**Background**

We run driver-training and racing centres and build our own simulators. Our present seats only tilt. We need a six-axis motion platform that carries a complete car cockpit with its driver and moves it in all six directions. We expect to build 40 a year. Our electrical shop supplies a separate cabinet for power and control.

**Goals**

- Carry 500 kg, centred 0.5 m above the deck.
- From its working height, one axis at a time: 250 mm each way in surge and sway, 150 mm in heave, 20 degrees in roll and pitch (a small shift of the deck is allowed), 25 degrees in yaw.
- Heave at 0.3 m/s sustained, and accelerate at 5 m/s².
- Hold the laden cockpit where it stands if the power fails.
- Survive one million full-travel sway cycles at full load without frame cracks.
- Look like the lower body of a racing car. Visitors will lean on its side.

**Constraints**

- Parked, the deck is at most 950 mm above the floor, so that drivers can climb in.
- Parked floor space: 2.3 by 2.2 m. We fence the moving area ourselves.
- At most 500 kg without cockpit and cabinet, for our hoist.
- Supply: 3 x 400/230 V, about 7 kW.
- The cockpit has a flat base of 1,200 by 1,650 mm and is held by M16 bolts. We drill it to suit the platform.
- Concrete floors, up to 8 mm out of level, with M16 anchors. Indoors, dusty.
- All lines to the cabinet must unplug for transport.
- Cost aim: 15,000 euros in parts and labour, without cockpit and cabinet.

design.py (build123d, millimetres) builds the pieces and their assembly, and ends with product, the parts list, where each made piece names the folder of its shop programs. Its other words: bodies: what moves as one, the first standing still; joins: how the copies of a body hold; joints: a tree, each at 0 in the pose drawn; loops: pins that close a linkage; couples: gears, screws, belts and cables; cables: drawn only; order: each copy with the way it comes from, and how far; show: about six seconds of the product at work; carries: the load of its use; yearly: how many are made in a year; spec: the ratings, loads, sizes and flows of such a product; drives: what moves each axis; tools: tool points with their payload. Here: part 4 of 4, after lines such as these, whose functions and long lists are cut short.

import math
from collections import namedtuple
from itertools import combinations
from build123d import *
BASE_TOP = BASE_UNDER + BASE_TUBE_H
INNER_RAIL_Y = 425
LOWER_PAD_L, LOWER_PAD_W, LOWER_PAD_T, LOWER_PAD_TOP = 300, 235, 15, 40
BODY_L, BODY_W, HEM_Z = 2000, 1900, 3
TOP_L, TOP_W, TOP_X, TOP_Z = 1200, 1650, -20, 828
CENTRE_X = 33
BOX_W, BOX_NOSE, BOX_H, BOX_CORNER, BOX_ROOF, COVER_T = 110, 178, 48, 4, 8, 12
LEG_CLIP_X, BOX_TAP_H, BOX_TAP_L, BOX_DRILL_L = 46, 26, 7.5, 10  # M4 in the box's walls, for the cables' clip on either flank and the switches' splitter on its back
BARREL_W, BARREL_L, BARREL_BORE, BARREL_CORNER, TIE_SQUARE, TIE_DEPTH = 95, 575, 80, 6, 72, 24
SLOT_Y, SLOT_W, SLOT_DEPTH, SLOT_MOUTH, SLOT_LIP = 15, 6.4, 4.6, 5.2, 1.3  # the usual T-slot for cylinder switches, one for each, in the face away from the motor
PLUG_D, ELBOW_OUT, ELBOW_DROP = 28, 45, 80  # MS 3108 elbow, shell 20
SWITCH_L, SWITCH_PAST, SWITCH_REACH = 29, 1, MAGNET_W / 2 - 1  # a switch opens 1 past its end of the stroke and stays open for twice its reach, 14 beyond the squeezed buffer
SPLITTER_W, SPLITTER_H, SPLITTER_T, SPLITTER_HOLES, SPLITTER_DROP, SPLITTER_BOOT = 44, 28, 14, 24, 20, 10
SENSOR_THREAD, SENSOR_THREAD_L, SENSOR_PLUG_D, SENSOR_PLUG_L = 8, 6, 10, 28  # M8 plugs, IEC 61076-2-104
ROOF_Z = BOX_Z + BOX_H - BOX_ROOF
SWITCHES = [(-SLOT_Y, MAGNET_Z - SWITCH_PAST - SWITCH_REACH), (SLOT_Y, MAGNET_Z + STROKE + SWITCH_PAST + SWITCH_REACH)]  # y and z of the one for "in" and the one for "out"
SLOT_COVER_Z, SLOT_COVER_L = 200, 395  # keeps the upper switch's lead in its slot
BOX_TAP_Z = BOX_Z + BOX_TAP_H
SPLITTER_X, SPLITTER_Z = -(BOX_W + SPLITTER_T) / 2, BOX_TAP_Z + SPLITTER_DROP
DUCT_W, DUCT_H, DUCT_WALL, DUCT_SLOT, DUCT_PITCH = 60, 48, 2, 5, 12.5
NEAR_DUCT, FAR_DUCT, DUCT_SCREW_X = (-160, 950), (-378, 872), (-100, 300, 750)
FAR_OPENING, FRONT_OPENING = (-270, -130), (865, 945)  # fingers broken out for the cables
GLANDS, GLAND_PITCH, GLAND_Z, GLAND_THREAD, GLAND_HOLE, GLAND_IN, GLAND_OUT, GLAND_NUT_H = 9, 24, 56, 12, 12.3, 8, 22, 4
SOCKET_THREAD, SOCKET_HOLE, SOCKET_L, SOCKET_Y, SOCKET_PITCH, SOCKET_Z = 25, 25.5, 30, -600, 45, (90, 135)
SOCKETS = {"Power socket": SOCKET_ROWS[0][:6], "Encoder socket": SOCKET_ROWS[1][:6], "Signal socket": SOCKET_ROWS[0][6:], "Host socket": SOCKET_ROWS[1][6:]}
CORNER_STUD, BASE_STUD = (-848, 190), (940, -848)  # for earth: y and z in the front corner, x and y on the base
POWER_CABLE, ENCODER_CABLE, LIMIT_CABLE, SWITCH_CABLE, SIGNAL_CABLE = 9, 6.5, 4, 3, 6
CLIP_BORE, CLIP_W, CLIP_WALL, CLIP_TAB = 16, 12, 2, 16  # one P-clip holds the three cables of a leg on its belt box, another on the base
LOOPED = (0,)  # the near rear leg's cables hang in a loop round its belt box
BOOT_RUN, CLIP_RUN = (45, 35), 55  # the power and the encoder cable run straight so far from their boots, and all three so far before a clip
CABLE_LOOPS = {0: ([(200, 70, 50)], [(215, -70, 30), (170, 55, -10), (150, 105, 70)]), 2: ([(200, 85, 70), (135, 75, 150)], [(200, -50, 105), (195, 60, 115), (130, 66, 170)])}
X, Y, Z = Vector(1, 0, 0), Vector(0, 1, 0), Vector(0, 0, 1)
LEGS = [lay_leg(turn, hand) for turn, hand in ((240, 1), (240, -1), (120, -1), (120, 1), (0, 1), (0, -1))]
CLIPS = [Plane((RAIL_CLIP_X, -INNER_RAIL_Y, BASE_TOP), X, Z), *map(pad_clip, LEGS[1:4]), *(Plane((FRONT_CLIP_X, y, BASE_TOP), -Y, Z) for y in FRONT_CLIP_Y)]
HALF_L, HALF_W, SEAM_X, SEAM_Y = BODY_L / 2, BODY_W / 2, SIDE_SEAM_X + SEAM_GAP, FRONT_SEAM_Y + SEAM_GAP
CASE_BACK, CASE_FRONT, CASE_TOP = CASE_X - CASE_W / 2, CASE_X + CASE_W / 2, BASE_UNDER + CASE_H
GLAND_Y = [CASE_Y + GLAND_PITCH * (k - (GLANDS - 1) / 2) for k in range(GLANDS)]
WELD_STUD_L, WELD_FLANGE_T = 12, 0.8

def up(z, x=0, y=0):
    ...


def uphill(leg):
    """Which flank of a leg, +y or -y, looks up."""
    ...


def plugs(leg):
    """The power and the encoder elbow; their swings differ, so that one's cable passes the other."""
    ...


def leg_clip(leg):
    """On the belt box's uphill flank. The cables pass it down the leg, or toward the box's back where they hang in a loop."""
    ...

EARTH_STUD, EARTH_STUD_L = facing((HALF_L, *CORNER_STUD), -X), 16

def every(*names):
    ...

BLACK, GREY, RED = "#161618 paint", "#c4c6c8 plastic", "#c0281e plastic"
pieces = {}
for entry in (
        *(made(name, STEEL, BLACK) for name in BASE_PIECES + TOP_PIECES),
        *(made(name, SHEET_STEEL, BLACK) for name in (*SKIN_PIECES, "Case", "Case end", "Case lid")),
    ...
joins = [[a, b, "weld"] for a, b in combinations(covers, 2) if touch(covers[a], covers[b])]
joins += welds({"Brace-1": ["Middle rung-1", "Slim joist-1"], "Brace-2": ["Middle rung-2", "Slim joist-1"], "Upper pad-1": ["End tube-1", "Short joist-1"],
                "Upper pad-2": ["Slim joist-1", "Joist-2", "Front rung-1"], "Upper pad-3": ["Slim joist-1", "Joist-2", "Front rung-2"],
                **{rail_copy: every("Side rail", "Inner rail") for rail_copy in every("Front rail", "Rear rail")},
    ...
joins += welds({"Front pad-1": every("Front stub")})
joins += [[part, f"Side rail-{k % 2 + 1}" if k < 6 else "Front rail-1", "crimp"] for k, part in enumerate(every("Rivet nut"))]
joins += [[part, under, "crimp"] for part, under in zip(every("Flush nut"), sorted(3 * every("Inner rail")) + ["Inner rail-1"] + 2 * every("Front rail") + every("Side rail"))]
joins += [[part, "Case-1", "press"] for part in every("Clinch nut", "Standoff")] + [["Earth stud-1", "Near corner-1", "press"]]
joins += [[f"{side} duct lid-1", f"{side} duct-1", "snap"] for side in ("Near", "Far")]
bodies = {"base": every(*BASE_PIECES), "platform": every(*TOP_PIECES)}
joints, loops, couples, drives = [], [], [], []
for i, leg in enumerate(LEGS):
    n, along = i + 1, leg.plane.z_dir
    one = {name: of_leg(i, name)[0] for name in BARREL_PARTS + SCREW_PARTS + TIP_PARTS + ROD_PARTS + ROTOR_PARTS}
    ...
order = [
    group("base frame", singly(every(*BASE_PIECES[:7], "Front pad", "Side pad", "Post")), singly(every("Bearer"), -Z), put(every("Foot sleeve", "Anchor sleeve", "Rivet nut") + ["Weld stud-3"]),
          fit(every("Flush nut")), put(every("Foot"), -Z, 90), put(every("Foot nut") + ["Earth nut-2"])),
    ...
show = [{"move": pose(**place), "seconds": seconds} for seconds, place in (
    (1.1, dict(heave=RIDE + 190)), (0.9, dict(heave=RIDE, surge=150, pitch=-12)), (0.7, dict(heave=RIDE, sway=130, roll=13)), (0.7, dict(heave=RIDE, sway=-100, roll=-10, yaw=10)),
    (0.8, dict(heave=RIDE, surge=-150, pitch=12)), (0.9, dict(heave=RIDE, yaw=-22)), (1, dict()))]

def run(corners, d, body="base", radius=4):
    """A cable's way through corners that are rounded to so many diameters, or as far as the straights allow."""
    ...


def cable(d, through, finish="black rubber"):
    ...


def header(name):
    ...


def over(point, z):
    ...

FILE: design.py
def behind(name, k=0):
    return Vector(HALF_L - SOCKET_L, *SOCKETS[name][k])


def into_case(lane, k, name):
    """From x = lane through gland k to a plug on the board."""
    return [(lane, GLAND_Y[k], GLAND_Z), (CASE_FRONT - GLAND_IN - 15, GLAND_Y[k], GLAND_Z), over(header(name), GLAND_Z), header(name)]


BUNDLE = ((-3.2, -1.3), (4.6, -0.6), (1.5, 5.5))  # where the three cables lie in a clip


def in_clip(clip, k):
    return clip.from_local_coords((0, BUNDLE[k][0], CLIP_BORE / 2 + CLIP_WALL + BUNDLE[k][1]))


def switch_leads(i):
    """Each runs down its own slot to its plug on the splitter."""
    slot_x, plug_z = SLOT_DEPTH - SWITCH_CABLE / 2 - 0.1 - BARREL_W / 2, SPLITTER_Z + SENSOR_PLUG_L
    ways = ([(slot_x, y, z - SWITCH_L / 2), (slot_x, y, SLOT_COVER_Z - 10), (SPLITTER_X, y, plug_z + 15), (SPLITTER_X, y, plug_z)] for y, z in SWITCHES)
    return [cable(SWITCH_CABLE, run([LEGS[i].plane.from_local_coords(p) for p in way], SWITCH_CABLE, f"barrel {i + 1}"), GREY) for way in ways]


def along_leg(i, k):
    """The part of a cable that moves with its leg: from its boot, along the uphill flank and through the belt box's clip."""
    leg = LEGS[i]
    held, onward = in_clip(leg_clip(leg), k), -(leg.plane.x_dir if i in LOOPED else leg.plane.z_dir)

    def on_flank(*corners):
        return [leg.plane.from_local_coords((x, uphill(leg) * y, z)) for x, y, z in corners]

    if k < 2:
        plug = plugs(leg)[k]
        way = [(plug * up(-ELBOW_DROP - out, ELBOW_OUT)).position for out in (0, BOOT_RUN[k])] + on_flank(*CABLE_LOOPS.get(i, ([], []))[k])
    else:
        flank = BOX_W / 2 + CLIP_BORE
        way = on_flank((SPLITTER_X, SPLITTER_W / 2 + SPLITTER_BOOT, BOX_TAP_Z), (SPLITTER_X, flank, BOX_TAP_Z))
        way += on_flank((0, flank, ROOF_Z), (LEG_CLIP_X + CLIP_RUN, flank, ROOF_Z)) if i in LOOPED else []
    return way + [held - onward * CLIP_RUN, held + onward * CLIP_W]


def to_clip(i, k):
    """The slack loop of a leg's cable, from where it hangs free until it has passed its clip on the base."""
    leg, clip = LEGS[i], CLIPS[i]
    held, rise = in_clip(clip, k), 10 * k
    if i in LOOPED:
        return [held + Vector(x, y, z) for x, y, z in ((rise - 75, -85, 85 + rise), (rise - 75, -55, 15), (-155, -75 + rise, 0), (-155, 0, 0), (30, 0, 0))]
    if i < 4:
        inward, reach, aside = -X.rotate(Axis.Z, leg.turn), (130, 140, 110)[k], clip.y_dir * (30, 50, 15)[k]
        return [held - inward * 30 + aside + Z * 85, held - inward * reach + aside + Z * 80, held - inward * (reach - 10), held + inward * 130]
    loops = ([(840 - rise, -35, 120), (875 - rise, -35, 60 + rise), (890 - rise, -215 - rise, 60 + rise), (held.X, -245 - rise, held.Z)],
             [(825 - rise, 25, 120), (855 - rise, 15, 60), (855 - rise, 105 + rise, 60), (held.X, 105 + rise, held.Z)])
    return loops[i - 4] + [held + Y * 30, held - Y * 30]


def leg_cables(i):
    """Power with the brake's pair, encoder and limit switches: from the leg's clip in a loop to the base's, along the ducts, and on to its socket or into the case."""
    leg, result = LEGS[i], switch_leads(i)
    level = BASE_TOP + POWER_CABLE * (1, 3, 3, 4, 1, 2)[i]
    for k, d in enumerate((POWER_CABLE, ENCODER_CABLE, LIMIT_CABLE)):
        lane, crossing = 12 - 11 * k, FRONT_OPENING[1] - 12 - 11 * k - 35 * (i in (0, 1, 5))
        start, way = run(along_leg(i, k), d, f"barrel {i + 1}", 12 if i in LOOPED else 4), to_clip(i, k)
        if i in (1, 2, 3):  # on between the two lower joints
            duct_y, inward_way = math.copysign(INNER_RAIL_Y, way[-1].Y) + lane, -X.rotate(Axis.Z, leg.turn)
            way += [over(way[-1] + inward_way * ((duct_y - way[-1].Y) / inward_way.Y), level)] + [(crossing, duct_y, level)] * (duct_y > 0)
        elif i in LOOPED:
            way += [(NEAR_DUCT[0], lane - INNER_RAIL_Y, level)]
        elif i == 5:  # past the other front leg's clip
            way += [(crossing, -LOWER_PAD_L / 2 - 70, level)]
        way += [(crossing, lane - INNER_RAIL_Y, level), (crossing, -INNER_RAIL_Y - DUCT_W - 10, level)]
        if k < 2:
            end, x = behind(("Power socket", "Encoder socket")[k], i), FRONT_OPENING[1] - 12 - 11 * i
            way += [(x, SOCKET_Y + 58, end.Z), (x, end.Y, end.Z), end]
        else:
            x = CASE_FRONT + GLAND_OUT + 40 - 5 * i
            way += [(x, SOCKET_Y + 45, GLAND_Z), *into_case(x, GLANDS - len(LEGS) + i, f"limit {i + 1}")]
        result.append(cable(d, start + run(way, d), GREY if k == 2 else "black rubber"))
    return result


def from_socket(name, aside, k, plugs_on_board, finish):
    """From the back of a socket through gland k; in the case its cores part for their plugs."""
    start, lane = behind(name) + Y * aside, CASE_FRONT + GLAND_OUT + 30 + 8 * k
    first, *others = (into_case(lane, k, plug) for plug in plugs_on_board)
    return [cable(SIGNAL_CABLE, run([start, (lane + 30, start.Y, start.Z), *first], SIGNAL_CABLE), finish)] + [cable(SWITCH_CABLE, run(way[1:], SWITCH_CABLE), finish) for way in others]


power_earth, corner_earth, base_earth = behind("Power socket", 5) + Z * 9, (EARTH_STUD * up(EARTH_STUD_L)).position, Vector(*BASE_STUD, BASE_TOP + WELD_STUD_L)
EARTH = "#7fb52a plastic"
# Electrics but for the motors' cables and the ducts
#   3 x 400/230 V, 25 A, in the cabinet: main switch > breaker C25 > filter > two contactors in series > six 1 kW drives, two on each phase, each behind a slow 10 A fuse.
#     Each drive has a 300 W braking resistor outside the cabinet; the rated load gives back some 130 W a leg.
#   24 V, 10 A, from a supply behind its own 4 A breaker: the drives' logic (6 x 0.3 A), the safety relay and through it the brakes (6 x 0.8 A), and by the signal socket the motion board (0.5 A).
#   5 V and 3.3 V, 0.5 A: made on the motion board. 5 V, 0.2 A: from each drive to its encoder.
#   Motor n (7.3 A, 22 A peak) and its brake: drive n > power socket n > power cable (4 x 1.5 + 2 x 0.5 mm2) > lower elbow plug.
#   Encoder n: drive n > encoder socket n > shielded cable > upper elbow plug.
#   Limit switches of leg n: each > its own M8 plug > splitter > 4-core lead (24 V, 0 V, "in", "out") > plug n of the board, whose copper leads each signal to an input of its own and,
#     by the signal socket, to drive n: "in" to its negative over-travel input, "out" to its positive one. An open switch or a broken core stops the leg and bars that direction only,
#     so the leg can be driven off it. The switch stays open onto the squeezed buffer, and the board holds all six legs until the trip is acknowledged.
#   Stop: the button on the cabinet, 1.2 m high, and the rider's lie in series on both channels of the safety relay. It opens the safe-torque-off inputs of all six drives,
#     the brakes' 24 V and both contactors, whose mirror contacts it reads back, and it closes again only by the reset button.
#     By the signal socket it reports to the board, whose solid-state relay lies in one channel and trips it.
#   The board commands the drives over CAN, by the signal socket; the host computer reaches it by the host socket. Both pairs have a TVS array at their plug on the board.
#   Earth comes with each power cable to its motor, and from the last power socket to the studs of the corner and the base.
#   The cockpit's own loom runs to the cabinet with its mains, earth, video and the rider's stop, and earths the top frame at a cockpit bolt.
cables = [
    *(c for i in range(len(LEGS)) for c in leg_cables(i)),
    *from_socket("Host socket", 0, 0, ["host"], "#2b5fa8 plastic"),
    *from_socket("Signal socket", -3, 1, ["supply", "stop"], RED),
    *from_socket("Signal socket", 3, 2, ["drives", "bus"], "#6a3d9a plastic"),
    cable(4, run([power_earth, power_earth - X * 25, (power_earth.X - 25, *CORNER_STUD[:1], power_earth.Z + 20), (power_earth.X - 25, *CORNER_STUD), corner_earth], 4), EARTH),
    cable(4, run([corner_earth, over(base_earth, corner_earth.Z), base_earth], 4), EARTH)]

PAYLOAD_KG = 500
product = {
    "name": "Six-axis motion base for a car simulator",
    "yearly": 40,
    "pieces": pieces, "bodies": bodies, "joins": joins, "joints": joints, "loops": loops, "couples": couples, "drives": drives,
    "cables": cables, "order": order, "show": show,
    "tools": [{"on": "Joist-1", "at": [CENTRE_X, 0, TOP_Z], "payload_kg": PAYLOAD_KG}],
    # The cockpit lies on the whole grid and is bolted to the flush plates; its weight is put on the joists
    "carries": [{"on": every("Joist", "Slim joist", "Short joist"), "newtons": PAYLOAD_KG * 9.81}],
    "spec": {"grams": 390000, "size": [BODY_L, BODY_W, TOP_Z], "volts": 230, "watts": 7000}}
